**Demonstrator hand for prosthetics clinics**

**Who and why**
- A chain of prosthetics clinics lets new patients try a muscle-controlled hand before fitting. It owns the demonstrators, moves them between sites and repairs them in its own workshop.
- Product: a left bionic prosthetic hand on a table stand, with two muscle sensor pods worn on the visitor's forearm.

**What it must show**
- Flat hand, fist, pointing, and counting on the fingers.
- Thumb against index and middle finger, or beside the palm.
- Wrist set anywhere useful within half a turn, holding 3 N m.

**Performance**
- Knuckles: 0.75 N m steady, 1.0 N m briefly, averaging 65°/s unloaded.
- Thumb joint: 0.6 N m steady, 0.65 N m briefly, averaging 67°/s.
- Payload: 0.5 kg at each fingertip, 1 kg at the thumb tip.
- An 8 kg bag on the four hooked fingers, held without drawing power.
- Survives a 50 N pull on one fingertip and a 100 N knock on the back of the hand. Heavy loads are shown with the stand held or fixed to a counter.

**Size and mass**
- Adult hand: palm up to 85 mm wide without the thumb, up to 210 mm from wrist to fingertip.
- Stands within 200 x 200 mm, up to 310 mm high.
- Up to 1.1 kg complete.

**Power and safety**
- 7.4 V pack, 35 W at most, 200 full closings a charge.
- Uses the clinics' 8.4 V chargers (IEC 60601-1, 5.5 x 2.1 mm plug). No visitor may be connected to a live circuit during charging.
- Pods fit forearms 200 to 300 mm round; skin contact to ISO 10993.
- Dry indoor use.

**Repair**
- A technician changes one finger within an hour, using common hand tools.

**Business**
- 100 a year, one size.
- Unit cost up to €2,800; tooling up to €8,000 in all.
- The maker is a small precision workshop with two assemblers.

## Design

### What the demonstrations ask of the digits

Counting means every digit moves alone. The bag must hang without power, so the drives have to lock themselves. Visitors will also knock the fingers from behind.

A fingertip payload costs more than its plain lever suggests. If the outer joint is coupled to the knuckle, it adds its own travel. At worst, at the very tip of a shut finger, the effective lever is about 125 mm, so 0.5 kg asks 4.9 N x 0.125 m = 0.61 N m. The 0.75 N m rating covers that.

### Choices weighed

| Question | Option | At the brief's limits | Result |
|---|---|---|---|
| Motors | Three, with shared pulls | Cannot count finger by finger | Out |
| | Five, one per digit | One bought type throughout | Chosen |
| Finger drive | 10 mm gearmotor at the knuckle | Gives 0.053 N m, 14 times too little | Out |
| | Cord on a drum of 7 mm radius | 107 N is feasible, but four more cords wear and need setting | Out |
| | Lead screw and push link | Strong, self-locking, no cord | Chosen |
| Wrist | Friction clamp | 3 N m at 25 mm radius and friction 0.2 needs 600 N of clamping | Out |
| | Pin in notches | 144 N on the pin | Chosen |
| Shells | Injection moulded | Two moulds at an assumed €5,000 each break the tooling budget | Out |
| | Printed | No tooling | Chosen |

The cost limit also keeps wrist rotation and thumb swing manual, which saves two drives.

### Four drives inside a palm

Each finger is a module with a 14 mm wide housing. At 17.5 mm pitch the four take 66.5 mm, and the palm comes out 74 mm wide. Motor, flange and screw reach about 81 mm below the knuckle, which fills the palm's length. The thumb's drive therefore stands upside down in the heel of the palm.

All four modules share one housing, screw, link set and first segment. Only the little finger's outer segment differs, being 4 mm shorter. Two M3 screws hold each module in a 0.8 mm deep groove of a 5 mm aluminium chassis. The grooves set the fan of the fingers.

### From motor to knuckle

The motor turns an M4 x 0.7 screw. A bronze nut slides in the housing's bore and pushes a 24 mm link on an 8 mm crank.

- **Force:** 2π x 0.053 N m / 0.7 mm = 476 N. Thread (0.40), guide (0.91) and pins (0.95) leave 165 N.
- **Torque:** the link's arm runs from 5.7 mm at both ends of travel to 8 mm between them. After the return spring's 3 to 6 N, at least 0.91 N m remains.
- **Holding:** the lead angle is 3.6° and the greased thread's friction angle about 5.3°, so the screw stays put without power.
- **Speed:** 11.3 mm of travel is 16 turns, or 1.14 s at 850 rpm. With losses in bridge and choke I expect 1.3 s for 90°.

The nut pushes with one end of an 11.5 mm slot. A knocked finger folds along that slot against its spring, and the screw is not loaded. A second bronze link, from housing to outer segment, curls the fingertip.

A 50 N fingertip pull is the hard case. With the finger shut it puts up to 50 N x 125 mm / 5.7 mm, about 1,100 N, through the push link and 1,370 N on the knuckle pin. The screw's 3 mm relief then sees 1,100 / 7.07 = 156 MPa. Each of the knuckle's two bushes presses its bore with 685 N on 4.5 x 2.7 mm, or 56 MPa. Nylon yields at about 45 MPa, so the finger segments are printed in aluminium, which stands about 200. That adds 77 g. An open finger held palm down then asks about 15 N mm, all that its return spring gives, and may sag, so a stronger spring has to be worked out; on the upright hand the spring has force to spare.

### A thumb that swings and still pulls

A rigid link cannot follow a thumb that swings 90°, so the thumb alone gets a cord. It passes through a ceramic eyelet on the swing axis, so swinging hardly changes its length. A pull of 120 N on a 7 mm radius gives 0.84 N m, less a little for the spring. A hollow screw in the thumb's back adjusts the cord from outside.

Two bought friction inserts hold the swing with 2 x 0.35 = 0.7 N m. One kilogram on the thumb pad, 38 mm from the axis, asks 0.37 N m.

### Wrist and stand

A 3 mm pin slides into one of nine notches, 22.5° apart, at 20.8 mm radius. A sprung button frees it. The hand turns on a 6804 ball bearing, with an acetal ring under its rim.

The 60 mm tube houses the pack. Four bent steel feet spread to about 157 mm square, and each has three 4 mm holes for fixing to a counter.

### Materials and processes at 100 a year

| Pieces | Material | Process | What it asks of the shape |
|---|---|---|---|
| Shells, thumb, tube, pod housings | PA12 | Powder printing | Reamed pivot holes, metal inserts for threads |
| Finger segments | Aluminium AlSi10Mg | Laser printing from powder, black anodising | Pivot holes reamed for a light press |
| Chassis, housings, flanges, wrist socket and platform | 6061-T6 | Milling, turning | Inside corners with cutter radii |
| Links | Phosphor bronze | Laser, reaming | Flat, 2 mm thick |
| Nuts, bushes | Phosphor bronze | Turning; nuts also milled | Round bodies |
| Lead screws, pivot pins | Stainless 303 | Turning | Steps along one axis |
| Finger and thumb pads, grips | Silicone | Moulding on printed cores | Cores that lock into the rubber |
| Feet | S235, zinc plated | Laser and bending | One 7 mm inside bend |

The first segment is printed on its flank, so its eyes are pulled along the layers.

### Power, wires and the visitor's arm

Bought parts include the 1.2 Ah pack, gearmotors, bearings, connectors, buckles and webbing. A rated closing and opening takes at most 4 s: 5 x 0.82 A x 4 s = 16.4 A s. The pack's 4,320 A s then give about 260 cycles.

The charge socket's break contact opens the minus lead of hand and pods when the charger goes in, so no current flows through them. The main switch is a changeover: it joins the pack's plus lead either to the hand or to the charge socket. The pack therefore charges only with both leads of the hand open; with an on-off switch left on, the plus lead would stay joined. Two pairs of power wires and a sensor cable rise through a nylon sleeve in the wrist, with room to twist. Stalled motors are found from their current, so there are no limit switches.

### Building and repairing it

Finger modules are built on the bench. The index, middle and ring fingers go on the chassis first, then the thumb drive, little finger, board, palm shell, thumb and back shell. The hand then plugs into the stand and is screwed down.

To change a finger, the technician cuts the thumb cord's knot, removes the back shell, board, thumb and palm shell, and fits a new cord. For the ring finger the thumb drive comes off too. This keeps the palm slim, but the hour allowed is not yet shown. The pack is reached only after lifting the hand off.

### Check against the brief

| Target | Verdict |
|---|---|
| Gestures | Flat hand missed: open fingers keep a bend of 5° at the knuckle and 20° at the middle joint. The links must be laid out anew to turn the knuckle from 0° to 90°, which keeps its torque and speed, and to open the middle joint to 0°; then fist and fingertip lever worked out again. Counting, pointing and fist met by five separate drives, the fist without the index finger's last 4° if the thumb is open; thumb beside the palm met by its 90° swing; thumb contact to be tested |
| Knuckle 0.75 / 1.0 N m | Steady met by calculation: 0.91. Brief peak to be tested: about 1.0 stalled, with no margin at the shut end. The motor current's limit of 0.89 A must be raised for it; the motor bears 0.08 N m for a short time |
| Thumb 0.6 / 0.65 N m | Met by calculation: about 0.8 |
| 65 and 67°/s | To be tested; about 69 and 71 expected |
| 0.5 kg fingertip, 1 kg thumb | Met by calculation where the weight opens the digit, as with the hand held palm up: 0.61 and 0.39 N m asked. Missed on the upright hand, where a weight on top folds the digit against its light spring. The buyer must say whether showing it hand down will do; a catch against folding would lose the give in a knock |
| 8 kg bag | To be tested, with the hand pointing down; 20 N x 38 mm = 0.76 N m a finger with the handle slid out to the middle joint, held by the screws. On the upright hand the bag would fold the fingers and fall |
| 50 N pull | To be tested; the finger segments are printed in aluminium, at a cost to be worked out, because nylon bores would yield at 56 MPa. The screw's thrust bearing and the motor flange behind it, on two M2 screws, must still be checked at 1,100 N |
| 100 N knock | To be tested |
| Wrist, half a turn, 3 N m | Travel met, in nine positions; 3 N m to be tested, with 20 MPa shear in the pin |
| Hand size | Met: 74 mm wide of 85 allowed, about 182 mm long of 210 |
| Stand room | Met: feet about 157 mm square within 200, 275 mm high under 310 |
| 1.1 kg | About 1,040 g estimated, without a counter clamp; to be weighed |
| 7.4 V, 35 W | To be tested on a fresh pack at 8.4 V: the controller holds the pack's current to 4.1 A, which is 34 W there. All digits peaking at once would take 4.3 A, or 36 W, and more once the fingers' current limit is raised, so not all can |
| 200 closings | To be tested; about 260 expected |
| Charging | Charger fits. Isolation met: the pack charges only with the main switch on the charge socket's side, which opens the hand's plus lead, while the plug opens its minus lead. Left on the hand's side, the pack doesn't charge |
| Forearm 200 to 300 mm | Met: 155 to 350 mm |
| ISO 10993 | To be tested; silver-plated electrodes, skin-contact epoxy |
| Finger change in an hour | To be tested; the thumb must come off first, and its new cord be spliced round the nut's dowel. If that overruns, the cord needs a coupling that opens without cutting |
| €2,800, €8,000 tooling | Not costed: pieces, the two assemblers' hours at 100 a year and the moulds for the silicone must be priced before release. Printing, one motor type and manual wrist and swing serve them, but the eight finger segments cost more in aluminium than in nylon |
| Dry indoor use | Met: dry rooms ask for no seals, and the steel feet are zinc plated |

Two more weak spots remain. Standing free, the hand tips at about 3.7 N sideways at the knuckles, hence the holes in the feet. A clamp for the counter's edge must be bolted to them for good, and also hold the stand hand down for the bag. Only about 60 g are left for it, so its shape and the weight of the feet have to be worked out together. The model that follows lacks this clamp, the new links for the flat hand, the stronger return springs and the raised current limit, and can't be released without them. With the thumb open, the index finger meets its base about 4° before full closure. The new links, which stop the knuckle at 90°, must be laid out to clear it.

design.py (build123d, millimetres) builds the pieces and their assembly, and ends with product, the parts list, where each made piece names the folder of its shop programs. Part 1 of 4:

FILE: design.py
"""A left bionic prosthetic hand on its demonstrator stand, with two muscle sensor pods."""
import functools
import math
from bisect import bisect
from itertools import accumulate

from build123d import *


CUT, KEEP = Mode.SUBTRACT, Mode.INTERSECT
UP = (Align.CENTER, Align.CENTER, Align.MIN)
DOWN = (Align.CENTER, Align.CENTER, Align.MAX)
X, Y, Z = Vector(1, 0, 0), Vector(0, 1, 0), Vector(0, 0, 1)
LEAD_IN = 0.3
PITCH = {2: 0.4, 2.5: 0.45, 3: 0.5, 4: 0.7, 5: 0.8}
CLEAR = {2: 2.4, 2.5: 2.9, 3: 3.4, 4: 4.5}
SUNK_HEAD = {2: 4.5, 2.5: 5.6, 3: 6.7}  # ISO 10642

# Stand
TUBE_R, TUBE_FOOT_R, TUBE_BORE_R, TUBE_H, TUBE_FLOOR = 30, 29.3, 27, 78, 2.5
FOOT_ANGLES = (-135, -45, 45, 135)
FOOT_W, FOOT_T, FOOT_BEND, FOOT_H, FOOT_FACE, FOOT_TIP = 16, 4, 7, 26, 31, 104
FOOT_HOLES, FOOT_HOLE_D, FOOT_SCREW_Z, FOOT_CORNER = (50, 71.5, 93), 4, 15, 1.5
SADDLE_SEAT, SADDLE_H = 28.6, 16
BATTERY, BATTERY_HEAD, BATTERY_Y, BATTERY_Z, BATTERY_PAD = (34, 13, 54), (21, 12, 2), -7.5, 4, (30, 10, 3)  # its head lifts the socket above the ledges that the pack stops on
LID_T, LID_SCREWS, LID_SINK, XT30, XT30_NOSE = 2, (-21.5, 21.5), 0.2, (10.2, 5.2), 6  # battery lid in the floor, and the pack's plug
PANEL_Y, PANEL_T, SWITCH_Z, FUSE_Z, FUSE_NECK, FUSE_DEPTH = 24.5, 2, 38, 15, 10, 12  # switch and fuse holder at the back
SWITCH_HOLE, SWITCH_DEPTH, SWITCH_TABS, FUSE_TABS = (13, 19.4), 12.5, (0, 7, -7), (-2.6, 2.6)  # the switch's tabs: pack, hand, charge socket
CHARGE_Z, CHARGE_NECK, CHARGE_DEPTH, CHARGE_TABS = 57, 8, 12, {"pin": (2.2, 0), "sleeve": (-1.8, 2), "break": (-1.8, -2)}  # DC socket 5.5 x 2.1 above the switch
COLLAR_TOP, COLLAR_FOOT, COLLAR_BORE_R = 92.7, 67, 22
COLLAR_SCREWS, COLLAR_SCREW_Z = [22.5 + 45 * k for k in range(8)], 82.5
TUBE_SCREWS, TUBE_SCREW_Z, SCREW_SEAT_R = (-67.5, -22.5, 112.5, 157.5), 73, 28.7
JACK_ANGLE, JACK_Z, JACK_SEAT_R, JACK_KEY = -45, 74, 25.5, 13
INLET_AT, XT30_L, LUG_WALL = (0, 11.5, 68.1), 10, 1  # the hand's XT30 socket, in a lug of the collar

# Wrist
SOCKET_R, SOCKET_FOOT, SOCKET_TOP, SOCKET_BORE_R = 26, 79, 92.8, 14
BEARING_BORE, BEARING_D, BEARING_W = 20, 32, 7  # 6804
RING_R, RING_T = 23.6, 1
PLATFORM_R, PLATFORM_FOOT, PLATFORM_TOP, WIRE_BORE = 27.5, 93.3, 103, 12
SPIGOT_FOOT, SHOULDER_D, CLIP_GROOVE, CLIP_W = 76, 23.4, 19, 1.3  # DIN 471 20 x 1.2
PLATFORM_POCKETS, POCKET_D, POCKET_DEPTH = [(-10, -16.5), (10, -16.5), (-11, 17), (11, 17)], 12, 7
DRIVE_WELL, DRIVE_WELL_FLOOR = (5.5, -20, 32, -4.5), 96.5  # room for the foot of the thumb's drive
SLEEVE_WALL, GROMMET_L, GROMMET_BORE, GROMMET_Y = 1.2, 6, 3.6, 1.5  # a slit grommet grips the wires above their twist
WRIST_TURN, NOTCHES, NOTCH_W, NOTCH_DEPTH, LOCK_SPARE = 90, 9, 3.1, 3, 0.4
LOCK_Z, LOCK_R, LOCK_TRAVEL, LOCK_STEM, LOCK_BORE, LOCK_PIN = 97.6, 20.8, 3.2, 6, 6.1, 3
LOCK_FLOOR, LOCK_TAIL, LOCK_NECK, LOCK_TIP, LOCK_HEAD, LOCK_CORNER, LOCK_EDGE = 7.5, 15.5, 28, 40, (12, 6.6), 2, 1.5
LOCK_FLAT = LOCK_NECK - LOCK_TRAVEL - 0.3
LOCK_SPRING = dict(wire=0.5, outer=5, active_coils=5, free_length=10.5, fitted_length=LOCK_TAIL - LOCK_FLOOR)
CUFF_SCREWS, CUFF_SCREW_Z, CUFF_SEAT_R = (-90, 30, 150), 99, 29.3

# Lead screw drives, along z from the housing's motor face, with the nut's ear toward +y
# Thread, bore, bearing and link pins are packed with PTFE grease at assembly.
DRIVE_HALF, FLANGE_T, FLANGE_SPIGOT, FLANGE_SCREWS = 7, 2, 1, [(5, 5), (-5, -5)]
MOTOR_D, MOTOR_L, MOTOR_NOSE, NOSE_PITCH = 10, 38, 6, 0.5
SHIM_T, SHIM_LEAST = 0.3, 0.1  # under each motor, picked from 0.1 to 0.5 so that it seats with its lead within 36 degrees of the way drawn
THRUST_D, THRUST_W = 9, 4  # F4-9M
COLLAR_D, COLLAR_W, SCREW_D, JOURNAL_D, JOURNAL_L, TANG_W, TANG_L = 8.6, 1, 4, 3, 2.3, 1.5, 3
TANG_SLOT = 1.7  # the tang floats in it, so that the gearhead takes no side load; its backlash is 0.02 of the nut's travel
RELIEF_D, RELIEF_L, SCREW_TAIL, TAIL_D = 3, 1.2, 1.2, 3.97  # the tail is bonded into the thrust bearing's shaft washer
WASHER_D, WASHER_T, END_FLOAT = 8.9, 0.5, 0.35  # a PTFE washer over the collar holds the screw the other way; the float scatters from 0.2 to 0.5, and the spring of the digit takes it up
BUFFER_BORE, OPEN_BUFFER_T, SHUT_BUFFER_T, SHUT_BUFFER_D = 4.3, 1, 1.5, 7.3  # the nut stalls on these, and the controller takes its zero there
NUT_D, NUT_W, NUT_L, NUT_EAR, NUT_PIN, EAR_FOOT = 7.4, 5, 9, 2.5, 5.5, 3.2
FOLD_SLOT = (-1.3, 10.2)  # the nut pushes the drag link with this slot's rear end; a knocked finger folds away along it
FINGER_EAR, THUMB_EAR, TENDON_PIN = (-NUT_L / 2, 12.3), (2, 7.2), 4.8  # from the nut's middle
WAY_D, WAY_W, WAY_FLOOR, WAY_END, THUMB_WAY_END, THREAD_SHORT = 7.5, 5.5, 2.45, 30, 29, 0.7  # the bore guides the nut, so that the screw is not bent
WAY_DRILL, REAM_SHORT = 7.35, 0.5  # what the reamer leaves lies beside the buffer, beyond the nut's travel
LINK_T, LINK_R, LINK_SLOT, DOWEL_D, LINK_HOLE = 2, 2.2, 2.2, 2, 2.05
EYE_R, EYE_PIN, EYE_HOLE, EYE_ROOM = 2.8, 3, 3.05, 3.2  # a link's big end, on a pin in a printed segment
RETURN_X, RETURN_PIN, RETURN_ANCHOR, RABBET = -6, (16, -0.6), (7, -15), (-3.65, 3.6)  # the spring that opens a finger, from a pin in the flange's arm to one in the drag link
RETURN_PIN_L, RETURN_NECK, RETURN_NECK_D = 10, 8.6, 1  # DIN 1469 2 x 10
ARM, ARM_L, SPRING_NOTCH = (-3.4, 5.3, RETURN_X + RETURN_NECK, 8.7), 17, (3.6, 2.1)  # the arm lies along the motor's back: its section and reach; floor and radius of the spring's way beside it

# Fingers, each about its knuckle: x across, +y toward the back of the hand, z along the segment
PALM_X, KNUCKLE_Y, FINGER_PITCH = -1.2, 4.5, 17.5
FINGERS = {"index": (191.5, -3), "middle": (192.5, -1), "ring": (189.5, 1), "little": (186.5, 3)}  # knuckle height, fan angle
OPEN, POSE, SHUT = 5, 62, 95
PROXIMAL_L, FINGER_HALF, BOSS_R, JOINT_GAP, LITTLE_SHORT = 38, 8.1, 4.9, 0.5, 4
CRANK, CRANK_ANGLE, CRANK_BOSS_R, CRANK_PIN_L, DRAG_L = 8, -48, 3, 12, 24
ANCHOR, ANCHOR_ANGLE, HORN, HORN_ANGLE, COUPLER_L = 6, 105, 6, 155, 33
HORN_R, HORN_LOBE = 3.2, (1.6, -125)  # the horn is drawn out the way that the link pulls
DRIVE_Y, DRIVE_Z, HOUSING_BASE, HOUSING_SHOULDER, HOUSING_SCREWS = 1, -40.5, -7, -9.6, (-28.5, -19)
TONGUE_W, FORK_W, CHANNEL_W, CHANNEL_R, FORK_FLOOR, FORK_SLOPE = 8, 8.6, 7.6, 9.2, 2.4, 15
PIN_D, PIN_FIT, PIN_HEAD, PIN_HEAD_T, BUSH_D, BUSH_L, BUSH_BORE = 3, 3.02, 5.5, 0.8, 4.5, 2.7, 3.08
BUSH_FLANGE, BUSH_FLANGE_T, SPOT_FACE, TONGUE_PLAY, HEAD_PLAY = 5.6, 0.4, 6, 0.2, 0.3  # the bushes stop on their flanges; the pin is pressed to a depth stop, with play under its head
PIN_THREAD, PIN_DRILL = 3.7, 4.4  # a screw in the pin's end keeps pin and bushes in
SIDE_SEAM, SIDE_SEAM_DEPTH = (-1.4, 0, -0.5, PROXIMAL_L), 0.4  # along both flanks of the first segment
# Rows of a smooth body: z, x from, x to, y from, y to, fullness (back, front), y of the widest line
PROXIMAL_ROWS = [(z, -FINGER_HALF, FINGER_HALF, y0, y1, (2.8, 3), 1) for z, y0, y1 in [(-7, -7.5, 13.3), (0, -7.6, 13.2), (12, -8.2, 12.5), (24, -9, 12), (34, -8.4, 11.7), (45, -7.5, 11.4)]]
PROXIMAL_SIDE = [(0, 0, BOSS_R), (14, 1.9), (14, PROXIMAL_L + BOSS_R), (0, PROXIMAL_L, BOSS_R), (-10, 26), (-10, 19)]
HOOD = [(-6.9, 9.2), (-5, 11.5), (0, 12.7), (5, 11.5), (6.9, 9.2)]
GRIP_Y, GRIP_FROM, GRIP_TO, GRIP_PIN, GRIP_PIN_L = -1, 9.8, 28.8, (3.7, 22), 14
# A grip is moulded on a printed core: two cheeks in the segment's channel, shoulders on its seat, and a flange and a bridge in the rubber
GRIP_CORE, GRIP_CHEEK_R, GRIP_SHOULDER, GRIP_FLANGE, GRIP_PLAY = (11.3, 27.3), 2.8, (9.6, 1.4), (12.8, 1.2), 0.15
GRIP_BRIDGE = [(-5.8, GRIP_CORE[0]), (-2, GRIP_CORE[0]), (-2, 19), (-6.9, 19)]
GRIP_SLOT, GRIP_SLOT_W = [(-4.4, GRIP_FROM), (CHANNEL_R, GRIP_FROM), (CHANNEL_R, GRIP_TO), (-7.2, GRIP_TO)], 3  # way of the coupling link
DISTAL_ROWS = [(z, -half, half, y0, y1, (2.5, 2.8), mid) for z, half, y0, y1, mid in [
    (-3, 8.1, -5, 12.7, 2.5), (6, 8.1, -4.6, 12.4, 2.5), (17, 7.7, -4.2, 11.3, 2.4), (27, 7.2, -4.4, 9.2, 1.8), (36, 6.7, -4.7, 7.2, 1.1),
    (41.5, 6.2, -4.4, 5.8, 0.8), (45.7, 5.1, -3.2, 4.6, 0.8), (47.8, 3.3, -1.6, 3.4, 0.9), (48.7, 1.2, 0.2, 1.8, 1)]]
DISTAL_TONGUE_R = 8.9
# A pad lies under y from z0 and caps the tip from z1; it is moulded on a printed core that ends inside the cap
FINGER_PAD = dict(y=0, z0=14.5, z1=38, end=43, screw=20, head=9.7)
KEEL_W, KEEL_TOP, KEEL_FOOT, KEEL_PLAY, KEEL_BOSS, KEEL_HOLE = 5, 3.8, -2, 0.15, 6.4, 2.4  # the core's keel lies in a groove of the segment
BARB_W, BARB_T, CORE_COVER, PAD_INSERT = 9, 1.2, 2, (3, 4)  # its flange is buried in the rubber
TREAD_LINES, TREAD_PITCH, TREAD_W, TREAD_DEPTH, TREAD_SPAN = 7, 1.2, 0.5, 0.3, (38.8, 46.5)  # fine crossed grooves on the back of a fingertip
DISTAL_SEAM, DISTAL_SEAM_X = [(-0.4, 0, 0.4, 14.5), (0, 12.6, 2.4, 13.4)], 7.3  # the pad's seam runs on along both flanks to the joint, past a small notch

# Thumb, about its swing axis: -x outward, z up the axis
THUMB_AT, THUMB_LEAN, THUMB_SWING, THUMB_FLEX = (-16.3, -20.5, 135.3), 6, 90, 60
THUMB_Y, HINGE, HINGE_R, THUMB_FORK, THUMB_TONGUE = -6, (-36, 16), 4.3, 9.3, 8.7
THUMB_HALF, BASE_SEAM_X, BASE_SEAM_W, BASE_SEAM_DEPTH = 9, -20, 1, 0.7
HINGE_SEAM = [(-38.6, 0.6, 0.3), (-31, 12, 0.3)]  # on the near flank, between cover and hinge
RECESS_HALF, PLATE_FACE, PLATE_BACK, PLATE_EDGE, BRACKET_HALF = 19.5, 5, 8, 13.5, 19
BARREL_R, BARREL_GAP, SWING_PLAY = 4.5, (-10, 9), 0.3
TORQUE_D, TORQUE_L, TORQUE_LEDGE, SWING_PIN, SWING_PIN_L, SWING_HOLE = 6, 8, 1, 4, 7, 3.9  # a torque insert in each barrel keeps the swing's setting, and its shaft's knurl cuts into the base
POSTS, POST_D, POST_SEAT, CORD_SLOT, CORD_Z, CORD_EDGE = [(9, -10.5), (9, 10.5)], 8, 0.8, (2, 9.5, 3), 0, 2
EYE_D, EYE_L, EYE_THROAT = 4, 3.2, 1.2  # ceramic eyelet that leads the tendon across the swing axis
SCOOP = [(-RECESS_HALF, 17.5), (-10, 21), (2, 24), (11, 25), (RECESS_HALF, 20.5)]  # z, and x where the scoop leaves the palm
BASE_ROWS = [(u, z0, z1, -half, half, 4, 0) for u, z0, z1, half in [(3, -19, 19, 10.2), (11, -18.6, 19, 10.2), (20, -14.5, 19, 9.9), (28, -9.6, 20.8, 9.4), (34, -3.6, 21, 8.9), (40, 3.5, 21, 8.5)]]
BASE_SIDE = [(-5, -20), (-5, 22), (-26.5, 22), (-31, 17), (-39.5, 6), (-39.5, -20)]
BASE_KNUCKLE = [(-12, 4), (-12, -13), (-9, -14.8), (PLATE_FACE, -5.5), (PLATE_FACE, -2.5), (0, 0, 4.6), (-2.5, PLATE_FACE), (-6, PLATE_FACE)]
COVER_SIDE, COVER_SCREW = [(-14.5, -22), (-12.5, 7.5), (-29, 7.5), (-35, -1.5), (-35, -22)], (-25, 4)
TIP_ROWS = [(z, -half, half, y0, y1, 2.6, (y0 + y1) / 2) for z, half, y0, y1 in [
    (-6, 8.8, -3, 11.7), (0, 9, -3.6, 12), (8, 9.2, -5, 11.9), (14, 9.3, -6.5, 10.9), (20, 9.2, -6.3, 10.2), (25.5, 8.7, -4.9, 11), (31, 7.8, -2.1, 12.3),
    (35, 6.2, 1.8, 13.1), (37, 4.2, 5, 12.6), (38, 1.5, 8.8, 11.2)]]
THUMB_PAD = dict(y=2.5, z0=17, z1=28, end=32.5, screw=22, head=10.1, seam=[(-12, 11), (2, 17, 8), (5.5, 29, 12), (20, 38)])
TENDON_D, TENDON_R, HEEL_R, HEEL_PIN, SPRING_PIN, HOOK_ROOM = 0.8, 7, 9.6, (1.2, -6.9), (-17, -11), 2.3
HEEL_STEP, STOP_LUG = [(-4, -12), (-2, 0)], (-9, -7)  # the heel's step meets two lugs of the base when the thumb is open
# The tendon runs straight through a hollow screw in the tip's back and ends in a stopper knot in its cup; the screw takes it up or lets it go by 1.5 each way
ADJUSTER_D, ADJUSTER_L, ADJUSTER_Y, ADJUSTER_BORE, ADJUSTER_CUP, ADJUSTER_SLOT = 5, 7, 10.3, 1, (3, 3.8), (1.2, 1)
ADJUSTER_INSERT, ADJUSTER_INSERT_Y, ADJUSTER_FLOOR, KNOT_D = (6, 6), 10, 1.3, 2.6
TENDON_FLARE = [(0, 7.8), (-8, 11.5), (-8, 5), (0, 7)]  # the shut thumb's tendon lifts off the drum into this
THUMB_DRIVE_AT, THUMB_DRIVE_END, THUMB_DRIVE_FRONT, THUMB_DRIVE_SCREWS = (15, -12, 128.5), 31.6, 5.5, [(0.7, 10.5), (0.7, 17.5)]  # a key reaches its screws between two finger motors
PULLEY_R, PULLEY_RIM, PULLEY_W, PULLEY_COVE, PULLEY_Z, PULLEY_CHEEK = 4.4, 5.3, 5.3, 3, 8.5, 3.5
GUARD_GAP, GUARD_ANGLE = 0.2, -109  # a pin over the rims keeps a slack tendon on the pulley
PULLEY_AT = (NUT_PIN + PULLEY_R, PULLEY_Z)

# Palm
WALL, SEAM_GAP = 2, 0.3
PALM_ROWS = [*[(z, -TUBE_R, TUBE_R, -TUBE_R, TUBE_R, 2, 0) for z in (TUBE_H, PLATFORM_FOOT)], (98, -29.9, 29.8, -29.9, 29.7, 2, 0), (104, -29.9, 29.2, -29.6, 28.6, 2.05, 0),
             (110, -31.6, 31.2, -30.6, 26.8, (2.3, 2.4), 0.5), (118, -34, 34, -31.2, 25.2, (2.6, 2.7), 1), (134, -36.4, 35.5, -31, 24.4, (3.1, 2.7), 2),
             (153, -37.6, 36, -28, 25, (3.6, 2.7), 2), (163, -38, 35.8, -23.8, 25.4, (3.8, 2.9), 2), (173, -38.2, 35.3, -19, 25.4, (4, 3), 2),
             (184, -37.6, 34.6, -10.5, 23.4, (4.2, 3.4), 2), (197, -36.6, 33.8, -4, 19.2, (4.4, 3.6), 2)]
DECK = [(0, 0, BOSS_R + 0.5), (12.5, 1.7), (35, 1.7), (35, 30), (-45, 30), (-45, -14), (-17.5, -12.2)]  # the room that a finger sweeps
SEAM = [(-2, 85), (-2, 105), (3, 134), (6, 158, 6), (-1, 163, 3), (-1, 205)]  # y, z and corner radius; the seam runs on through the cuff
CREASE_Z, GROOVE_W, GROOVE_DEPTH, GROOVE_FOOT, VENTS, DRAIN = 105, 1.4, 1.05, 170, [(178, 2), (170, 8)], (-147, 109.5)
CREASE_SLOT, VENT_SEAM = (-163, 6, 1.2), [(0, 161.5), (-7.5, 164.5, 3), (-8.5, 184)]  # angle, length and height; a seam round the vents
HOLLOW, HOLLOW_R = [(-30, -27, 186.5), (22, -46, 148)], 16  # axis of the hollow that crosses the palm from the index finger's root
PALM_RIBS, PALM_RIB_T = [(-18, 155, 178), (1.5, 157, 176), (23, 138, 153), (23, 170, 173)], 2.4  # x and z; they stand on the chassis
LIP_SPAN, LIP_T, LIP_LAP, LIP_PLAY = (116, 152), 1.2, 2.5, 0.25  # the palm shell's lip lies inside the back shell's edge
LIGHT_Z, LIGHT_D, LIGHT_SEAT, LIGHT_TOP = 149, 23, 23.4, 28.8
# The button's flange stops on a circlip in the shell; a rubber tip works the switch and takes up the overtravel
LIGHT_PLAY, LIGHT_TRAVEL, LIGHT_FLANGE, LIGHT_TIP_D, LIGHT_TIP_L, LIGHT_TIP_FREE = 0.3, 1.2, 1, 2, 5, 3
LIGHT_BORE, LIGHT_GROOVE, LIGHT_CLIP_T, LIGHT_LIP, LIGHT_COLLAR, LIGHT_GAPS = 26, 27.2, 1.2, 1.2, 29.2, (11, 16)  # DIN 472 26 x 1.2; the gaps in the lip clear chip and sockets

# Chassis and main board
CHASSIS_FRONT, CHASSIS_BACK, CHASSIS_FOOT, CHASSIS_HEEL, FOOT_FLANGE, FOOT_FILLET = -6.7, -1.7, 100.2, 9, 5, 2
CHASSIS_SIDE = [(-24, CHASSIS_FOOT), (24, CHASSIS_FOOT), (24, 135, 10), (30.5, 150, 10), (30.5, 173, 2), (16, 173.5, 10), (-9, 178, 10), (-32.5, 178, 2), (-32.5, 152, 10), (-24, 135, 10)]
CHASSIS_WINDOW = (-1, 138, 7, 156, 3)  # x and z of two corners, radius
CHASSIS_SCREWS, WIRE_NOTCH = [(x, 4) for x in (-20.4, -13.2, 13.2, 20.4)], 7
STANDOFF_L, BOARD_T, BOARD_HALF, BOARD_SPAN = 17, 1.6, 20, (-31.5, 23)
BOARD_HOLES = [(-15.3, -22), (15.3, -22), (0, -19)]
CHOKES, CHOKE_W, CHOKE_H, CHOKE_ROOM = {"index": (16.2, -12.5), "middle": (7.6, -20.6), "ring": (-7.6, -20.6), "little": (-16.2, -12.5), "thumb": (-15.8, 11.5)}, 6, 4.5, 0.6
BOARD_REST, BOARD_REST_AT = (4, 16, 3), (2.7, 12)  # a rubber strip under the board lies on the middle finger's housing
LEAD_SOCKETS = {**{name: (9.9 * (1.5 - k), BOARD_SPAN[0] + 0.7, 0) for k, name in enumerate(FINGERS)}, "thumb": (-19.3, 3, -90)}  # x, y of the mouth, turn
SENSOR_SOCKET = (19.3, 15, 90)  # four poles to the motors' six, so that their leads can't change places
POWER_SOCKET, TACT_W, TACT_BODY, TACT_H, TACT_TRAVEL = (19.3, 2.5, 90), 5.2, 1.1, 1.5, 0.25
BUTTON_SPRING = dict(wire=0.45, outer=5, active_coils=5, free_length=13.1, fitted_length=8.5)  # 3.5 N at rest

PODS = [(140, 5, -60), (225, -5, -48)]  # x, y, way of the long strap
CARRIER_D, CARRIER_T, EAR_TIP, EAR_W, STRAP_W, STRAP_T, BAR = 27, 4, 22.5, 15, 10, 0.8, 2.4
CAP_D, CAP_H, CAP_WALL, CAP_SEAT, CAP_RIBS = 19.5, 11, 1.3, 1, 24
SENSOR_D, SENSOR_T, ELECTRODE_R, ELECTRODE_D, ELECTRODE_STEM, POD_LEAD_D = 16.4, 1, 5.4, 4.6, 1.5, 2.2
POTTING_GAP, SENSOR_RESTS = 0.8, (30, 150, 270)  # the board stands off the cap's roof on three rests, so that the resin closes round it and the stems
SENSOR_PARTS = [(13.6, 0.9), (6.6, 1.9)]  # the resin flows round the board's parts and joints; their room is drawn as two discs
SHORT_STRAP_L, MAIN_LEAD_D = 26, 4.4
STRAP_L, STRAP_TAIL = 160, 105  # to the buckle's ladder, and back from it: the band closes round 155 to 350
CLASP_L, CLASP_H, CLASP_WALL, CLASP_WINDOW, LADDER_R, LADDER_Z, LADDER_LIP = 26, 5.4, 1.1, (11, 20), 1.3, 3.3, (-7, -3.6)  # side-release buckle for 10 mm webbing
LABEL, LABEL_AT, LABEL_ALONG, LABEL_HANG = (31, 44, 0.2), (69, -50, 22), (25, 0, 17), (22, -38, -16)


def polar(radius, angle):
    return radius * math.cos(math.radians(angle)), radius * math.sin(math.radians(angle))


def turned(point, angle):
    c, s = polar(1, angle)
    return point[0] * c - point[1] * s, point[0] * s + point[1] * c


def heading(a, b):
    return math.degrees(math.atan2(b[1] - a[1], b[0] - a[0]))


def radial(angle, radius, z):
    """A place whose z axis points out from the wrist's axis; its y axis points up."""
    return Plane((*polar(radius, angle), z), x_dir=(*polar(1, angle + 90), 0), z_dir=(*polar(1, angle), 0)).location


def facing(at, way):
    return Plane(Vector(at), z_dir=way).location


def across(y):
    """The plane at that y in which a sketch has x and z; its normal is -y."""
    return Plane.XZ.offset(-y)


def belt(discs):
    """A face whose outline runs anticlockwise round discs (x, y, radius): no radius is a corner, a negative one a hollow."""
    discs = [(d[0], d[1], d[2] if len(d) > 2 else 0) for d in discs]
    pairs = list(zip(discs, discs[1:] + discs[:1]))
    outs = [heading(a, b) - math.degrees(math.acos((a[2] - b[2]) / math.dist(a[:2], b[:2]))) for a, b in pairs]
    on = lambda disc, angle: Vector(*disc[:2]) + Vector(*polar(disc[2], angle))
    edges = []
    for (a, b), before, out in zip(pairs, outs[-1:] + outs, outs):
        if a[2]:
            sweep = (out - before) % 360 - 360 * (a[2] < 0)
            edges.append(Edge.make_three_point_arc(on(a, before), on(a, before + sweep / 2), on(a, out)))
        edges.append(Edge.make_line(on(a, out), on(b, out)))
    return Face(Wire(edges))


def rounded(corners):
    """A face within anticlockwise corners (x, y, fillet radius)."""
    discs = []
    for a, b, c in zip(corners[-1:] + corners, corners, corners[1:] + corners[:1]):
        bend = (heading(b, c) - heading(a, b) + 180) % 360 - 180
        radius = math.copysign(b[2], bend) if len(b) > 2 else 0
        dx, dy = polar(radius / math.cos(math.radians(bend / 2)), heading(a, b) + 90 + bend / 2)
        discs.append((b[0] + dx, b[1] + dy, radius))
    return belt(discs)


def oblong(x0, y0, x1, y1, radius=0):
    return rounded([(x0, y0, radius), (x1, y0, radius), (x1, y1, radius), (x0, y1, radius)])


def spin(corners, mode=Mode.ADD):
    """Revolves an anticlockwise profile of (radius, z) about z."""
    revolve(Plane.XZ * rounded(corners), Axis.Z, mode=mode)


def hole(place, d, depth, mouth=0.0, point=False):
    """A hole down the place's -z, with a 90 degree mouth of that diameter and a drill's point if it is blind."""
    rim = max(mouth, d) / 2
    profile = [(0, -depth - 0.3 * d * point), (d / 2, -depth), *([(d / 2, d / 2 - rim), (rim, 0)] if mouth else []), (rim, 0.01), (0, 0.01)]
    add(Solid.revolve(Plane.XZ * belt(profile), 360, Axis.Z).moved(place), mode=CUT)


def seat(place, d, depth):
    """A bore with a lead-in."""
    hole(place, d, depth, d + 2 * LEAD_IN)


def tapped(place, d, thread, drilled):
    """A blind metric thread, drawn at its major diameter, and the core hole below it."""
    hole(place, d, thread, d + 0.4)
    hole(place, d - PITCH[d], drilled, point=True)


def section(z, x0, x1, y0, y1, n, mid):
    """The outline of a row: two halves of superellipses that meet on the widest line."""
    x, half, edges = (x0 + x1) / 2, (x1 - x0) / 2, []
    turns = [k * math.pi / 400 for k in range(401)]
    for high, power in zip((y1 - mid, y0 - mid), n):
        fine = [Vector(x + half * math.copysign(abs(math.cos(t)) ** (2 / power), math.cos(t)), mid + high * math.sin(t) ** (2 / power) * (0 < k < 400), z) for k, t in enumerate(turns[:-1] + [math.pi])]
        run = [0, *accumulate((b - a).length for a, b in zip(fine, fine[1:]))]
        spots = [(bisect(run, s := run[-1] * k / 12) - 1, s) for k in range(1, 12)]
        points = [fine[0], *(fine[i] + (fine[i + 1] - fine[i]) * ((s - run[i]) / (run[i + 1] - run[i])) for i, s in spots), fine[-1]]
        ways = [Y * math.copysign(run[-1] / 12, way * high) for way in (1, -1)]
        edges.append(Edge.make_spline(points, ways, parameters=list(range(13)), scale=False))
    return Wire(edges)


def body(rows, wall=0.0, count=24):
    """A smooth solid along z through rows, which it never overshoots; with a wall, the room inside it, open at both ends."""
    flat = [[*r[:5], *(r[5] if isinstance(r[5], tuple) else (r[5], r[5])), r[6]] for r in rows]
    if wall:
        near = [(rows[max(k - 1, 0)], rows[min(k + 1, len(rows) - 1)]) for k in range(len(rows))]
        for row, (a, b) in zip(flat, near):
            for i in range(1, 5):
                row[i] += wall * math.hypot(1, (b[i] - a[i]) / (b[0] - a[0])) * (1 if i % 2 else -1)
        flat[0][0], flat[-1][0] = flat[0][0] - 1, flat[-1][0] + 1
    steps = [math.hypot(b[0] - a[0], max(abs(v - u) for u, v in zip(a[1:5], b[1:5]))) for a, b in zip(flat, flat[1:])]
    rates = [[(v - u) / h for u, v in zip(a, b)] for a, b, h in zip(flat, flat[1:], steps)]
    slopes = [rates[0], *([2 * p * q / (p + q) if p * q > 0 else 0 for p, q in zip(a, b)] for a, b in zip(rates, rates[1:])), rates[-1]]
    wires = []
    for i in range(count):
        s, k = i * sum(steps) / (count - 1), 0
        while k < len(steps) - 1 and s > steps[k]:
            s, k = s - steps[k], k + 1
        t, h = s / steps[k], steps[k]
        r = [(1 + 2 * t) * (1 - t) ** 2 * a + t * (1 - t) ** 2 * h * p + t * t * (3 - 2 * t) * b + t * t * (t - 1) * h * q for a, b, p, q in zip(flat[k], flat[k + 1], slopes[k], slopes[k + 1])]
        wires.append(section(*r[:5], r[5:7], r[7]))
    return Solid.make_loft(wires)


def grown(rows, by):
    return [(z, x0 - by, x1 + by, y0 - by, y1 + by, n, mid) for z, x0, x1, y0, y1, n, mid in rows]


# The finger's linkage, in y and z about the knuckle
def nut_height(angle):
    y, z = polar(CRANK, CRANK_ANGLE + angle)
    return z - math.sqrt(DRAG_L ** 2 - (y - DRIVE_Y - NUT_PIN) ** 2)


def middle_angle(angle):
    joint, anchor = polar(PROXIMAL_L, 90 + angle), polar(ANCHOR, ANCHOR_ANGLE)
    far = math.dist(joint, anchor)
    spread = math.degrees(math.acos((far ** 2 + HORN ** 2 - COUPLER_L ** 2) / (2 * far * HORN)))
    return (heading(joint, anchor) - spread - HORN_ANGLE - angle) % 360


CRANK_AT, ANCHOR_AT, HORN_AT = polar(CRANK, CRANK_ANGLE), polar(ANCHOR, ANCHOR_ANGLE), polar(HORN, HORN_ANGLE)
KNUCKLE = {name: Pos(PALM_X + (k - 1.5) * FINGER_PITCH, KNUCKLE_Y, z) * Rot(0, fan, 0) for k, (name, (z, fan)) in enumerate(FINGERS.items())}
THUMB = Pos(THUMB_AT) * Rot(0, THUMB_LEAN, 0)
TIP = Pos(HINGE[0], THUMB_Y, HINGE[1]) * Rot(0, -THUMB_LEAN, 0) * Rot(0, 0, 90)  # in the thumb's frame
THUMB_DRIVE = Plane(THUMB_DRIVE_AT, x_dir=-Y, z_dir=-Z).location
BOARD = Plane((PALM_X, CHASSIS_BACK + STANDOFF_L, LIGHT_Z), x_dir=-X, z_dir=Y).location
POST_END = CHASSIS_FRONT + POST_SEAT - THUMB_AT[1]
SCREW_FOOT = FLANGE_SPIGOT + THRUST_W  # where the lead screw's collar bears
THREAD_START, BUFFER_Z = SCREW_FOOT + COLLAR_W + RELIEF_L, SCREW_FOOT + COLLAR_W + WASHER_T
BORE_DEPTH = BUFFER_Z + OPEN_BUFFER_T + END_FLOAT
THUMB_NUT_Z = BORE_DEPTH + NUT_L / 2
GUARD_AT = tuple(a + b for a, b in zip(PULLEY_AT, polar(PULLEY_RIM + GUARD_GAP + DOWEL_D / 2, GUARD_ANGLE)))
BUSH_SEAT, THUMB_BUSH_SEAT = (width / 2 + TONGUE_PLAY + BUSH_L for width in (TONGUE_W, THUMB_TONGUE))


def spot(place, x=0.0, y=0.0, z=0.0):
    return (place * Pos(x, y, z)).position


def way(place, x=0.0, y=0.0, z=0.0):
    return spot(place, x, y, z) - place.position


# Stand
def lid_outline(more=0.0):
    x, y = BATTERY[0] / 2 - 3, BATTERY[1] / 2 - 3
    return belt([(-x, -y, 5 + more), (x, -y, 5 + more), (LID_SCREWS[1], 0, 4 + more), (x, y, 5 + more), (-x, y, 5 + more), (LID_SCREWS[0], 0, 4 + more)])


def make_battery_lid():
    with BuildPart() as lid:
        extrude(lid_outline(), LID_T)
        for x in LID_SCREWS:
            hole(facing((x, 0, 0), -Z), CLEAR[2.5], LID_T, SUNK_HEAD[2.5] + 2 * LID_SINK)
    return lid.part


def make_stand_tube():
    with BuildPart() as tube:
        spin([(0, 0), (TUBE_FOOT_R, 0, 1.5), (TUBE_R, TUBE_H - 0.4), (TUBE_R - 0.4, TUBE_H), (TUBE_BORE_R + 0.5, TUBE_H), (TUBE_BORE_R, TUBE_H - 0.5), (TUBE_BORE_R, TUBE_FLOOR), (0, TUBE_FLOOR)])
        for angle in FOOT_ANGLES:  # bosses for the feet
            extrude(Rot(0, 0, angle) * oblong(20.8, -5, TUBE_BORE_R + 1, 5), FOOT_SCREW_Z + 5)
        wide, thick, high = BATTERY
        bay = Pos(0, BATTERY_Y, 1)  # two channels take the pack from below
        extrude(bay * oblong(-wide / 2 - 2, -thick / 2 - 2, wide / 2 + 2, thick / 2 + 2, 5), BATTERY_Z + high + 0.5)
        extrude(bay * oblong(-26.5, -1, 26.5, 1), high)
        extrude(bay * lid_outline(1.5), 7)
        extrude(Pos(0, BATTERY_Y, 0) * oblong(-wide / 2 - 0.4, -thick / 2 - 0.4, wide / 2 + 0.4, thick / 2 + 0.4, 3.4), BATTERY_Z + high, mode=CUT)
        extrude(Pos(0, BATTERY_Y, 8) * oblong(-11.5, -thick / 2 - 2.5, 11.5, thick / 2 + 2.5), high, mode=CUT)
        extrude(Pos(0, BATTERY_Y, 0) * lid_outline(0.3), LID_T, mode=CUT)
        for x in LID_SCREWS:
            hole(facing((x, BATTERY_Y, LID_T), -Z), 3.5, 7)
        extrude(Pos(0, 0, 1) * belt([(-10, PANEL_Y - PANEL_T), (10, PANEL_Y - PANEL_T), (10, 26.3), (0, 28.3), (-10, 26.3)]), CHARGE_Z + 7)  # back panel
        extrude(across(PANEL_Y) * oblong(-8, FUSE_Z - 8, 8, CHARGE_Z + 6.5, 2), -10, mode=CUT)
        extrude(across(PANEL_Y) * Pos(0, SWITCH_Z) * oblong(-SWITCH_HOLE[0] / 2, -SWITCH_HOLE[1] / 2, SWITCH_HOLE[0] / 2, SWITCH_HOLE[1] / 2), PANEL_T, mode=CUT)
        hole(radial(90, PANEL_Y, FUSE_Z), FUSE_NECK + 0.2, PANEL_T + 1)
        hole(radial(90, PANEL_Y, CHARGE_Z), CHARGE_NECK + 0.2, PANEL_T + 1)
        for angle in FOOT_ANGLES:
            extrude(radial(angle, SADDLE_SEAT, FOOT_SCREW_Z) * oblong(-FOOT_W / 2, -SADDLE_H / 2 - 0.2, FOOT_W / 2, SADDLE_H / 2 + 0.2), 3, mode=CUT)
            hole(radial(angle, SADDLE_SEAT, FOOT_SCREW_Z), 5, 6.4)
        for angle in TUBE_SCREWS:
            hole(radial(angle, TUBE_R, TUBE_SCREW_Z), 5.1, TUBE_R - SCREW_SEAT_R)
            hole(radial(angle, TUBE_R, TUBE_SCREW_Z), CLEAR[2.5], 4)
        extrude(radial(JACK_ANGLE, 24, 0) * oblong(-JACK_KEY / 2 - 0.2, COLLAR_FOOT - 0.2, JACK_KEY / 2 + 0.2, TUBE_H + 5, 2), 8, mode=CUT)  # notch that clocks the collar
    return tube.part


def make_foot():
    inner, outer = FOOT_BEND, FOOT_BEND + FOOT_T
    with BuildPart() as foot:
        extrude(Plane.XZ * rounded([(FOOT_FACE, 0, outer), (FOOT_TIP, 0), (FOOT_TIP, FOOT_T), (FOOT_FACE + FOOT_T, FOOT_T, inner), (FOOT_FACE + FOOT_T, FOOT_H), (FOOT_FACE, FOOT_H)]), FOOT_W / 2, both=True)
        fillet(foot.edges().filter_by(Axis.Z).group_by(Axis.X)[-1] + foot.edges().filter_by(Axis.X).group_by(Axis.Z)[-1], FOOT_CORNER)
        for x in FOOT_HOLES:
            hole(Pos(x, 0, FOOT_T), FOOT_HOLE_D, FOOT_T)
        hole(radial(0, FOOT_FACE + FOOT_T, FOOT_SCREW_Z), CLEAR[4], FOOT_T)
    return foot.part


def make_foot_saddle():
    """Lies in a flat of the tube, behind the foot."""
    thick = FOOT_FACE - SADDLE_SEAT
    with BuildPart() as saddle:
        extrude(oblong(-FOOT_W / 2 + 0.2, -SADDLE_H / 2, FOOT_W / 2 - 0.2, SADDLE_H / 2, 1), thick)
        hole(Pos(0, 0, thick), CLEAR[4], thick)
    return saddle.part


def xt30(inset=0.0):
    """Section of an XT30 socket; two cut corners key it."""
    half, high = XT30[0] / 2 - inset, XT30[1] - inset
    return Plane.YZ * belt([(-half, inset), (half - 1.2, inset), (half, inset + 1.2), (half, high - 1.2), (half - 1.2, high), (-half, high)])


def make_wrist_collar():
    spigot, bore = TUBE_BORE_R - 0.25, SOCKET_R + 0.2
    with BuildPart() as collar:
        spin([(COLLAR_BORE_R, COLLAR_FOOT), (spigot - 0.6, COLLAR_FOOT), (spigot, COLLAR_FOOT + 0.6), (spigot, TUBE_H), (TUBE_R - 0.4, TUBE_H), (TUBE_R, TUBE_H + 0.4), (TUBE_R, COLLAR_TOP - 0.5),
              (TUBE_R - 0.5, COLLAR_TOP), (bore + 0.4, COLLAR_TOP), (bore, COLLAR_TOP - 0.4), (bore, SOCKET_FOOT), (COLLAR_BORE_R, SOCKET_FOOT)])
        extrude(radial(JACK_ANGLE, 24, 0) * rounded([(-JACK_KEY / 2, COLLAR_FOOT, 2), (JACK_KEY / 2, COLLAR_FOOT, 2), (JACK_KEY / 2, TUBE_H + 0.5), (-JACK_KEY / 2, TUBE_H + 0.5)]), 5.1)
        extrude(radial(JACK_ANGLE, JACK_SEAT_R, JACK_Z) * oblong(-5.5, -8, 5.5, 5.5), -8, mode=CUT)  # room for the jack's body
        hole(radial(JACK_ANGLE, TUBE_R, JACK_Z), 10.2, TUBE_R - JACK_SEAT_R - PANEL_T)
        hole(radial(JACK_ANGLE, TUBE_R, JACK_Z), 6.2, 6)  # M6 neck of a 3.5 mm jack
        x, y, z = INLET_AT
        extrude(Pos(0, 0, COLLAR_FOOT) * oblong(x - XT30_L + 1, y - XT30[0] / 2 - LUG_WALL - 0.1, x - 1, COLLAR_BORE_R + 0.5), z + XT30[1] + LUG_WALL - COLLAR_FOOT)
        extrude(Pos(INLET_AT) * xt30(-0.05), -XT30_L, mode=CUT)
        for angle in COLLAR_SCREWS:
            hole(radial(angle, TUBE_R, COLLAR_SCREW_Z), 5.1, TUBE_R - SCREW_SEAT_R)
            hole(radial(angle, TUBE_R, COLLAR_SCREW_Z), CLEAR[2.5], 5)
        for angle in TUBE_SCREWS:
            hole(radial(angle, TUBE_BORE_R, TUBE_SCREW_Z), 3.5, 6)
    return collar.part


# Wrist
NOTCH_ANGLES = [90 - WRIST_TURN + k * 2 * WRIST_TURN / (NOTCHES - 1) for k in range(NOTCHES)]
SOCKET_THREAD, SOCKET_DRILL, CUFF_THREAD, CUFF_DRILL = 6, 7, 7, 8
BEARING_SEAT, RING_SEAT = BEARING_D - 0.012, PLATFORM_FOOT - RING_T  # N7
SOCKET_OUTSIDE = [(SOCKET_R - 0.5, SOCKET_FOOT), (SOCKET_R, SOCKET_FOOT + 0.5), (SOCKET_R, RING_SEAT), (RING_R - 0.1, RING_SEAT), (RING_R - 0.1, SOCKET_TOP)]
SOCKET_INSIDE = [(BEARING_SEAT / 2 + 0.5, SOCKET_FOOT), (BEARING_SEAT / 2, SOCKET_FOOT + 0.5), (BEARING_SEAT / 2, SOCKET_FOOT + BEARING_W), (SOCKET_BORE_R, SOCKET_FOOT + BEARING_W), (SOCKET_BORE_R, SOCKET_TOP)]


def lock_track():
    """The groove that the pressed lock pin runs in, and its notches."""
    free = LOCK_R - LOCK_TRAVEL
    with BuildSketch(Plane.XY.offset(SOCKET_TOP), mode=Mode.PRIVATE) as track:
        SlotArc(Edge.make_circle(free, start_angle=NOTCH_ANGLES[0], end_angle=NOTCH_ANGLES[-1]), NOTCH_W)
        SlotArc(Edge.make_circle(free + LOCK_SPARE, start_angle=NOTCH_ANGLES[0] + 2, end_angle=NOTCH_ANGLES[-1] - 2), NOTCH_W)
        with PolarLocations((free + LOCK_R) / 2, NOTCHES, NOTCH_ANGLES[0], 2 * WRIST_TURN, endpoint=True):
            SlotCenterToCenter(LOCK_TRAVEL, NOTCH_W)
    return track.sketch.face()


def make_wrist_socket():
    with BuildPart() as socket:
        spin(SOCKET_OUTSIDE + SOCKET_INSIDE[::-1])
        extrude(lock_track(), -NOTCH_DEPTH, mode=CUT)
        for angle in COLLAR_SCREWS:
            tapped(radial(angle, SOCKET_R, COLLAR_SCREW_Z), 2.5, SOCKET_THREAD, SOCKET_DRILL)
    return socket.part


def make_thrust_ring():
    with BuildPart() as ring:
        Cylinder(SOCKET_R - 0.1, RING_T, align=UP)
        Cylinder(RING_R, RING_T, align=UP, mode=CUT)
    return ring.part


PLATFORM_PROFILE = [(WIRE_BORE / 2, SPIGOT_FOOT), (BEARING_BORE / 2 - 0.5, SPIGOT_FOOT), (BEARING_BORE / 2, SPIGOT_FOOT + 0.5), (BEARING_BORE / 2, SOCKET_FOOT - CLIP_W), (CLIP_GROOVE / 2, SOCKET_FOOT - CLIP_W),
                    (CLIP_GROOVE / 2, SOCKET_FOOT), (BEARING_BORE / 2, SOCKET_FOOT), (BEARING_BORE / 2, SOCKET_FOOT + BEARING_W), (SHOULDER_D / 2, SOCKET_FOOT + BEARING_W), (SHOULDER_D / 2, PLATFORM_FOOT),
                    (PLATFORM_R, PLATFORM_FOOT), (PLATFORM_R, PLATFORM_TOP), (WIRE_BORE / 2, PLATFORM_TOP)]


LOCK_LAND = (3.7, 5.5)  # the groove that clocks the chassis leaves a land over the lock's spring
CHASSIS_GROOVES = [(x0, CHASSIS_FRONT - 0.03, x1, y1, 3.2) for x0, x1, y1 in [(-12, 12, LOCK_LAND[1]), (-33, -LOCK_LAND[0], CHASSIS_HEEL + 0.03), (LOCK_LAND[0], 33, CHASSIS_HEEL + 0.03)]]
LOCK_SLOT = [(0, LOCK_R - LOCK_TRAVEL, NOTCH_W / 2), (0, LOCK_R, NOTCH_W / 2)]


def make_wrist_platform():
    with BuildPart() as platform:
        spin(PLATFORM_PROFILE)
        for groove in CHASSIS_GROOVES:
            extrude(Pos(0, 0, CHASSIS_FOOT) * oblong(*groove), FOOT_FLANGE, mode=CUT)
        extrude(Pos(0, 0, PLATFORM_FOOT) * oblong(-15, LOCK_FLAT, 15, 30), 12, mode=CUT)  # flat behind the lock button
        extrude(Pos(0, 0, PLATFORM_TOP) * oblong(*DRIVE_WELL, 3.2), DRIVE_WELL_FLOOR - PLATFORM_TOP, mode=CUT)
        for x, y in PLATFORM_POCKETS:
            hole(Pos(x, y, PLATFORM_TOP), POCKET_D, POCKET_DEPTH)
        for x, y in CHASSIS_SCREWS:
            hole(Pos(x, y, CHASSIS_FOOT), 3, CHASSIS_FOOT - PLATFORM_FOOT, 3.4)
        seat(radial(90, LOCK_FLAT, LOCK_Z), LOCK_BORE, LOCK_FLAT - LOCK_FLOOR)
        extrude(Pos(0, 0, PLATFORM_FOOT) * belt(LOCK_SLOT), NOTCH_DEPTH, mode=CUT)
        for angle in CUFF_SCREWS:
            tapped(radial(angle, PLATFORM_R, CUFF_SCREW_Z), 2, CUFF_THREAD, CUFF_DRILL)
    return platform.part


SLEEVE_R, SLEEVE_TOP = WIRE_BORE / 2 - 0.08, CHASSIS_FOOT - 0.3


def make_wire_sleeve():
    """Keeps the wires off the platform's bore."""
    r, top, bore = SLEEVE_R, SLEEVE_TOP, SLEEVE_R - SLEEVE_WALL
    with BuildPart() as sleeve:
        spin([(bore, SPIGOT_FOOT - 1.5, 1), (r + 2, SPIGOT_FOOT - 1.5), (r + 2, SPIGOT_FOOT), (r, SPIGOT_FOOT), (r, top - 0.4), (r - 0.3, top), (bore, top, 0.5)])
    return sleeve.part

def make_lock_button():
    wide, high = LOCK_HEAD
    with BuildPart() as button:
        extrude(Pos(0, 0, LOCK_NECK) * oblong(-wide / 2, -high / 2, wide / 2, high / 2, LOCK_CORNER), LOCK_TIP - LOCK_NECK)
        fillet(button.edges().group_by(Axis.Z)[-1], LOCK_EDGE)
        spin([(0, LOCK_TAIL), (LOCK_STEM / 2, LOCK_TAIL), (LOCK_STEM / 2, LOCK_NECK), (0, LOCK_NECK)])
        hole(facing((0, -LOCK_STEM / 2, LOCK_R), -Y), LOCK_PIN, LOCK_STEM)
    return button.part


def make_spring(wire, outer, fitted_length, **_):
    with BuildPart() as spring:
        Cylinder(outer / 2, fitted_length, align=UP)
        Cylinder(outer / 2 - wire, fitted_length, align=UP, mode=CUT)
    return spring.part


def make_lock_spring():
    return make_spring(**LOCK_SPRING)


# Chassis
GROOVE_FLOOR, THUMB_POCKET = KNUCKLE_Y + HOUSING_BASE, THUMB_DRIVE_AT[1] + DRIVE_HALF
THUMB_SCREW_SINK = 0.2
xz = lambda p: (p.X, p.Z)
FINGER_SCREWS = [xz(spot(place, z=z)) for place in KNUCKLE.values() for z in HOUSING_SCREWS]
THUMB_SCREWS = [xz(spot(THUMB_DRIVE, 0, y, z)) for y, z in THUMB_DRIVE_SCREWS]
BRACKET_SCREWS = [xz(spot(THUMB, x, 0, z)) for x, z in POSTS]
STANDOFFS = [xz(spot(BOARD, x, y)) for x, y in BOARD_HOLES]
FINGER_SEAT_HALF, FINGER_SEAT_L, RUN_OUT = DRIVE_HALF + 0.03, 45.5, 1.5  # the two outer grooves run out through the plate's edges
FINGER_SEATS = [(place, -FINGER_SEAT_HALF - RUN_OUT * (name == "index"), FINGER_SEAT_HALF + RUN_OUT * (name == "little")) for name, place in KNUCKLE.items()]
FINGER_GROOVES = [[(*xz(spot(place, x, 0, z)), 2.2) for x, z in [(x0, -FINGER_SEAT_L), (x1, -FINGER_SEAT_L), (x1, 0), (x0, 0)]] for place, x0, x1 in FINGER_SEATS]
THUMB_GROOVE = [(THUMB_DRIVE_AT[0] + x, THUMB_DRIVE_AT[2] + z, 2.2) for x, z in [(-14, -36), (7.05, -36), (7.05, 5), (-14, 5)]]


def make_chassis():
    with BuildPart() as chassis:
        extrude(across(CHASSIS_BACK) * rounded(CHASSIS_SIDE), CHASSIS_BACK - CHASSIS_FRONT)
        top = CHASSIS_FOOT + FOOT_FLANGE
        foot = [(CHASSIS_FRONT, CHASSIS_FOOT), (CHASSIS_HEEL, CHASSIS_FOOT), (CHASSIS_HEEL, top), (CHASSIS_BACK, top, FOOT_FILLET), (CHASSIS_BACK, top + 3), (CHASSIS_FRONT, top + 3)]
        extrude(Plane.YZ * rounded(foot), CHASSIS_SIDE[1][0], both=True)
        extrude(across(CHASSIS_BACK) * oblong(-WIRE_NOTCH, 95, WIRE_NOTCH, 112), -15, mode=CUT)
        extrude(across(CHASSIS_BACK) * oblong(*CHASSIS_WINDOW), 6, mode=CUT)
        for groove in FINGER_GROOVES:
            extrude(across(GROOVE_FLOOR) * rounded(groove), -2, mode=CUT)
        extrude(across(THUMB_POCKET) * rounded(THUMB_GROOVE), 3, mode=CUT)
        for x, z in FINGER_SCREWS:
            hole(facing((x, CHASSIS_FRONT, z), -Y), CLEAR[3], 6, SUNK_HEAD[3])
        for x, z in THUMB_SCREWS:
            hole(facing((x, CHASSIS_BACK, z), Y), CLEAR[2.5], 6, SUNK_HEAD[2.5] + 2 * THUMB_SCREW_SINK)
        for x, z in BRACKET_SCREWS:
            hole(facing((x, CHASSIS_FRONT, z), -Y), POST_D + 0.05, POST_SEAT)
            hole(facing((x, CHASSIS_FRONT, z), -Y), 2.5, 6)
        for x, z in STANDOFFS:
            hole(facing((x, CHASSIS_BACK, z), Y), 2, 6)
        for x, y in CHASSIS_SCREWS:
            hole(Pos(x, y, CHASSIS_FOOT + FOOT_FLANGE), CLEAR[3], FOOT_FLANGE, SUNK_HEAD[3])
    return chassis.part


# Drives
FLANGE_THREAD, FLANGE_DRILL, FLANGE_PILOT = 4.8, 5.6, THRUST_D - 0.04
HOUSING_TOP = DRIVE_Y + DRIVE_HALF
HOUSING_SIDE = [(HOUSING_BASE, DRIVE_Z), (HOUSING_TOP, DRIVE_Z), (HOUSING_TOP, -16.5), (8.3, -13, -3.3), (6, -5.4, -3.3), (0, 0, 3.3), (*ANCHOR_AT, 2.6), (HOUSING_BASE, -8)]
THUMB_HOUSING_SIDE = [(-DRIVE_HALF, 0), (*GUARD_AT, GUARD_AT[1]), (*PULLEY_AT, PULLEY_CHEEK), (10.3, 15.7, -3.3), (DRIVE_HALF, THUMB_DRIVE_END), (-3.5, THUMB_DRIVE_END), (-5.5, THUMB_DRIVE_END - 2),
                      (-DRIVE_HALF, BORE_DEPTH)]


def drive_features(place, way_end):
    """What both housings have: the bores of bearing, nut and journal, the slot of the nut's ear and the flange's threads."""
    extrude(place * Pos(0, 0, -1) * oblong(-WAY_W / 2, WAY_FLOOR, WAY_W / 2, 20), way_end + 5, mode=CUT)
    below = place * Rot(180, 0, 0)
    seat(below, THRUST_D, BORE_DEPTH)
    hole(below, WAY_D, way_end - REAM_SHORT)
    hole(below, WAY_DRILL, way_end)
    hole(below * Pos(0, 0, 1 - way_end), JOURNAL_D, JOURNAL_L + 1.9, point=True)
    for x, y in FLANGE_SCREWS:
        tapped(below * Pos(x, -y, 0), 2, FLANGE_THREAD, FLANGE_DRILL)


def make_knuckle_housing():
    with BuildPart() as housing:
        extrude(Plane.YZ * belt(HOUSING_SIDE), DRIVE_HALF, both=True)
        for side in (-1, 1):  # the tongue that the finger straddles
            extrude(Plane.YZ.offset(side * TONGUE_W / 2) * oblong(-12, HOUSING_SHOULDER, 12, 12), side * 5, mode=CUT)
        drive_features(Pos(0, DRIVE_Y, DRIVE_Z), WAY_END)
        extrude(Pos(0, DRIVE_Y, DRIVE_Z) * oblong(-DRIVE_HALF, RABBET[1], RABBET[0], DRIVE_HALF), HOUSING_SHOULDER - DRIVE_Z, mode=CUT)  # room of the return spring
        extrude(Plane.YZ * Rot(0, 0, FORK_SLOPE) * oblong(-12, FORK_FLOOR, 12, 12), LINK_SLOT / 2, both=True, mode=CUT)  # fork for the coupling link
        seat(facing((TONGUE_W / 2, 0, 0), X), PIN_D, TONGUE_W)
        seat(facing((TONGUE_W / 2, *ANCHOR_AT), X), DOWEL_D, TONGUE_W)
        for z in HOUSING_SCREWS:
            hole(facing((0, HOUSING_BASE, z), -Y), 3, 5)
    return housing.part


THUMB_HOUSING_BLOCK = [(-12, -5), (DRIVE_HALF + 0.3, -5), (DRIVE_HALF + 0.3, BORE_DEPTH), (-12, BORE_DEPTH)]


def make_thumb_drive_housing():
    with BuildPart() as housing:
        extrude(Plane.YZ * belt(THUMB_HOUSING_SIDE), DRIVE_HALF, both=True)
        with BuildSketch(Plane.YZ.offset(THUMB_DRIVE_FRONT)):  # slimmer where the palm closes in
            Rectangle(60, 70)
            add(belt(THUMB_HOUSING_BLOCK), mode=CUT)
        extrude(amount=3, mode=CUT)
        drive_features(Location(), THUMB_WAY_END)
        for y, z in (PULLEY_AT, GUARD_AT):
            seat(facing((-DRIVE_HALF, y, z), -X), LINK_HOLE, 2 * DRIVE_HALF)
        for y, z in THUMB_DRIVE_SCREWS:
            hole(facing((-DRIVE_HALF, y, z), -X), 2.5, 5)
    return housing.part


FLANGE_SQUARE = [(x * DRIVE_HALF, y * DRIVE_HALF, 1) for x, y in ((-1, -1), (1, -1), (1, 1), (-1, 1))]
FLANGE_RIM = [*FLANGE_SQUARE[:2], (DRIVE_HALF, ARM[3], 2.5), (ARM[0], ARM[3]), (ARM[0], *SPRING_NOTCH), (-DRIVE_HALF, SPRING_NOTCH[0], 1)]


def flange_plate(rim):
    with BuildPart(mode=Mode.PRIVATE) as flange:
        extrude(rounded(rim), -FLANGE_T)
        spin([(0, 0), (FLANGE_PILOT / 2, 0), (FLANGE_PILOT / 2, FLANGE_SPIGOT - LEAD_IN), (FLANGE_PILOT / 2 - LEAD_IN, FLANGE_SPIGOT), (0, FLANGE_SPIGOT)])
        hole(Pos(0, 0, FLANGE_SPIGOT), MOTOR_NOSE, FLANGE_T + FLANGE_SPIGOT)  # M6 x 0.5 for the gearhead's nose
        for x, y in FLANGE_SCREWS:
            hole(Pos(x, y, 0), 2.2, FLANGE_T)
    return flange.part


def make_motor_flange():
    with BuildPart() as flange:
        add(flange_plate(FLANGE_RIM))
        extrude(oblong(*ARM), -ARM_L)
        hole(facing((ARM[0], *RETURN_ANCHOR), -X), DOWEL_D, ARM[2] - ARM[0], DOWEL_D + LEAD_IN)
    return flange.part


def make_thumb_motor_flange():
    return flange_plate(FLANGE_SQUARE)


def screw_profile(way_end):
    """Radius and z, from the slotted tail to the journal's end."""
    r, top, shoulder, journal = SCREW_D / 2, SCREW_FOOT + COLLAR_W, way_end - THREAD_SHORT, JOURNAL_D / 2 - 0.02
    return [(TAIL_D / 2 - LEAD_IN, SCREW_TAIL), (TAIL_D / 2, SCREW_TAIL + LEAD_IN), (TAIL_D / 2, SCREW_FOOT), (COLLAR_D / 2, SCREW_FOOT), (COLLAR_D / 2, top), (RELIEF_D / 2, top), (RELIEF_D / 2, top + RELIEF_L),
            (r, top + RELIEF_L), (r, shoulder - 0.3), (r - 0.3, shoulder), (journal, shoulder), (journal, way_end + JOURNAL_L - LEAD_IN), (journal - LEAD_IN, way_end + JOURNAL_L)]


def make_lead_screw(way_end=WAY_END):
    with BuildPart() as screw:
        spin([(0, SCREW_TAIL), *screw_profile(way_end), (0, way_end + JOURNAL_L)])
        with Locations((0, 0, SCREW_TAIL)):
            Box(TANG_SLOT, 6, TANG_L, align=UP, mode=CUT)
    return screw.part


def make_thumb_lead_screw():
    return make_lead_screw(THUMB_WAY_END)


def nut_outline(hollow=1.1):
    """A round body and the ear, with that radius between them."""
    x, top = NUT_W / 2 + hollow, NUT_PIN + NUT_EAR - 0.5
    y = math.sqrt((NUT_D / 2 + hollow + 0.002) ** 2 - x ** 2)
    return belt([(0, 0, NUT_D / 2), (x, y, -hollow), (NUT_W / 2 - 0.5, top, 0.5), (0.5 - NUT_W / 2, top, 0.5), (-x, y, -hollow)])


def ear_section():
    """The ear where it reaches beyond the nut's body."""
    return rounded([(-NUT_W / 2, EAR_FOOT), (NUT_W / 2, EAR_FOOT), (NUT_W / 2, NUT_PIN + NUT_EAR, 0.5), (-NUT_W / 2, NUT_PIN + NUT_EAR, 0.5)])


def fold_slot():
    return Plane.YZ * belt([(NUT_PIN, z, LINK_HOLE / 2) for z in FOLD_SLOT])
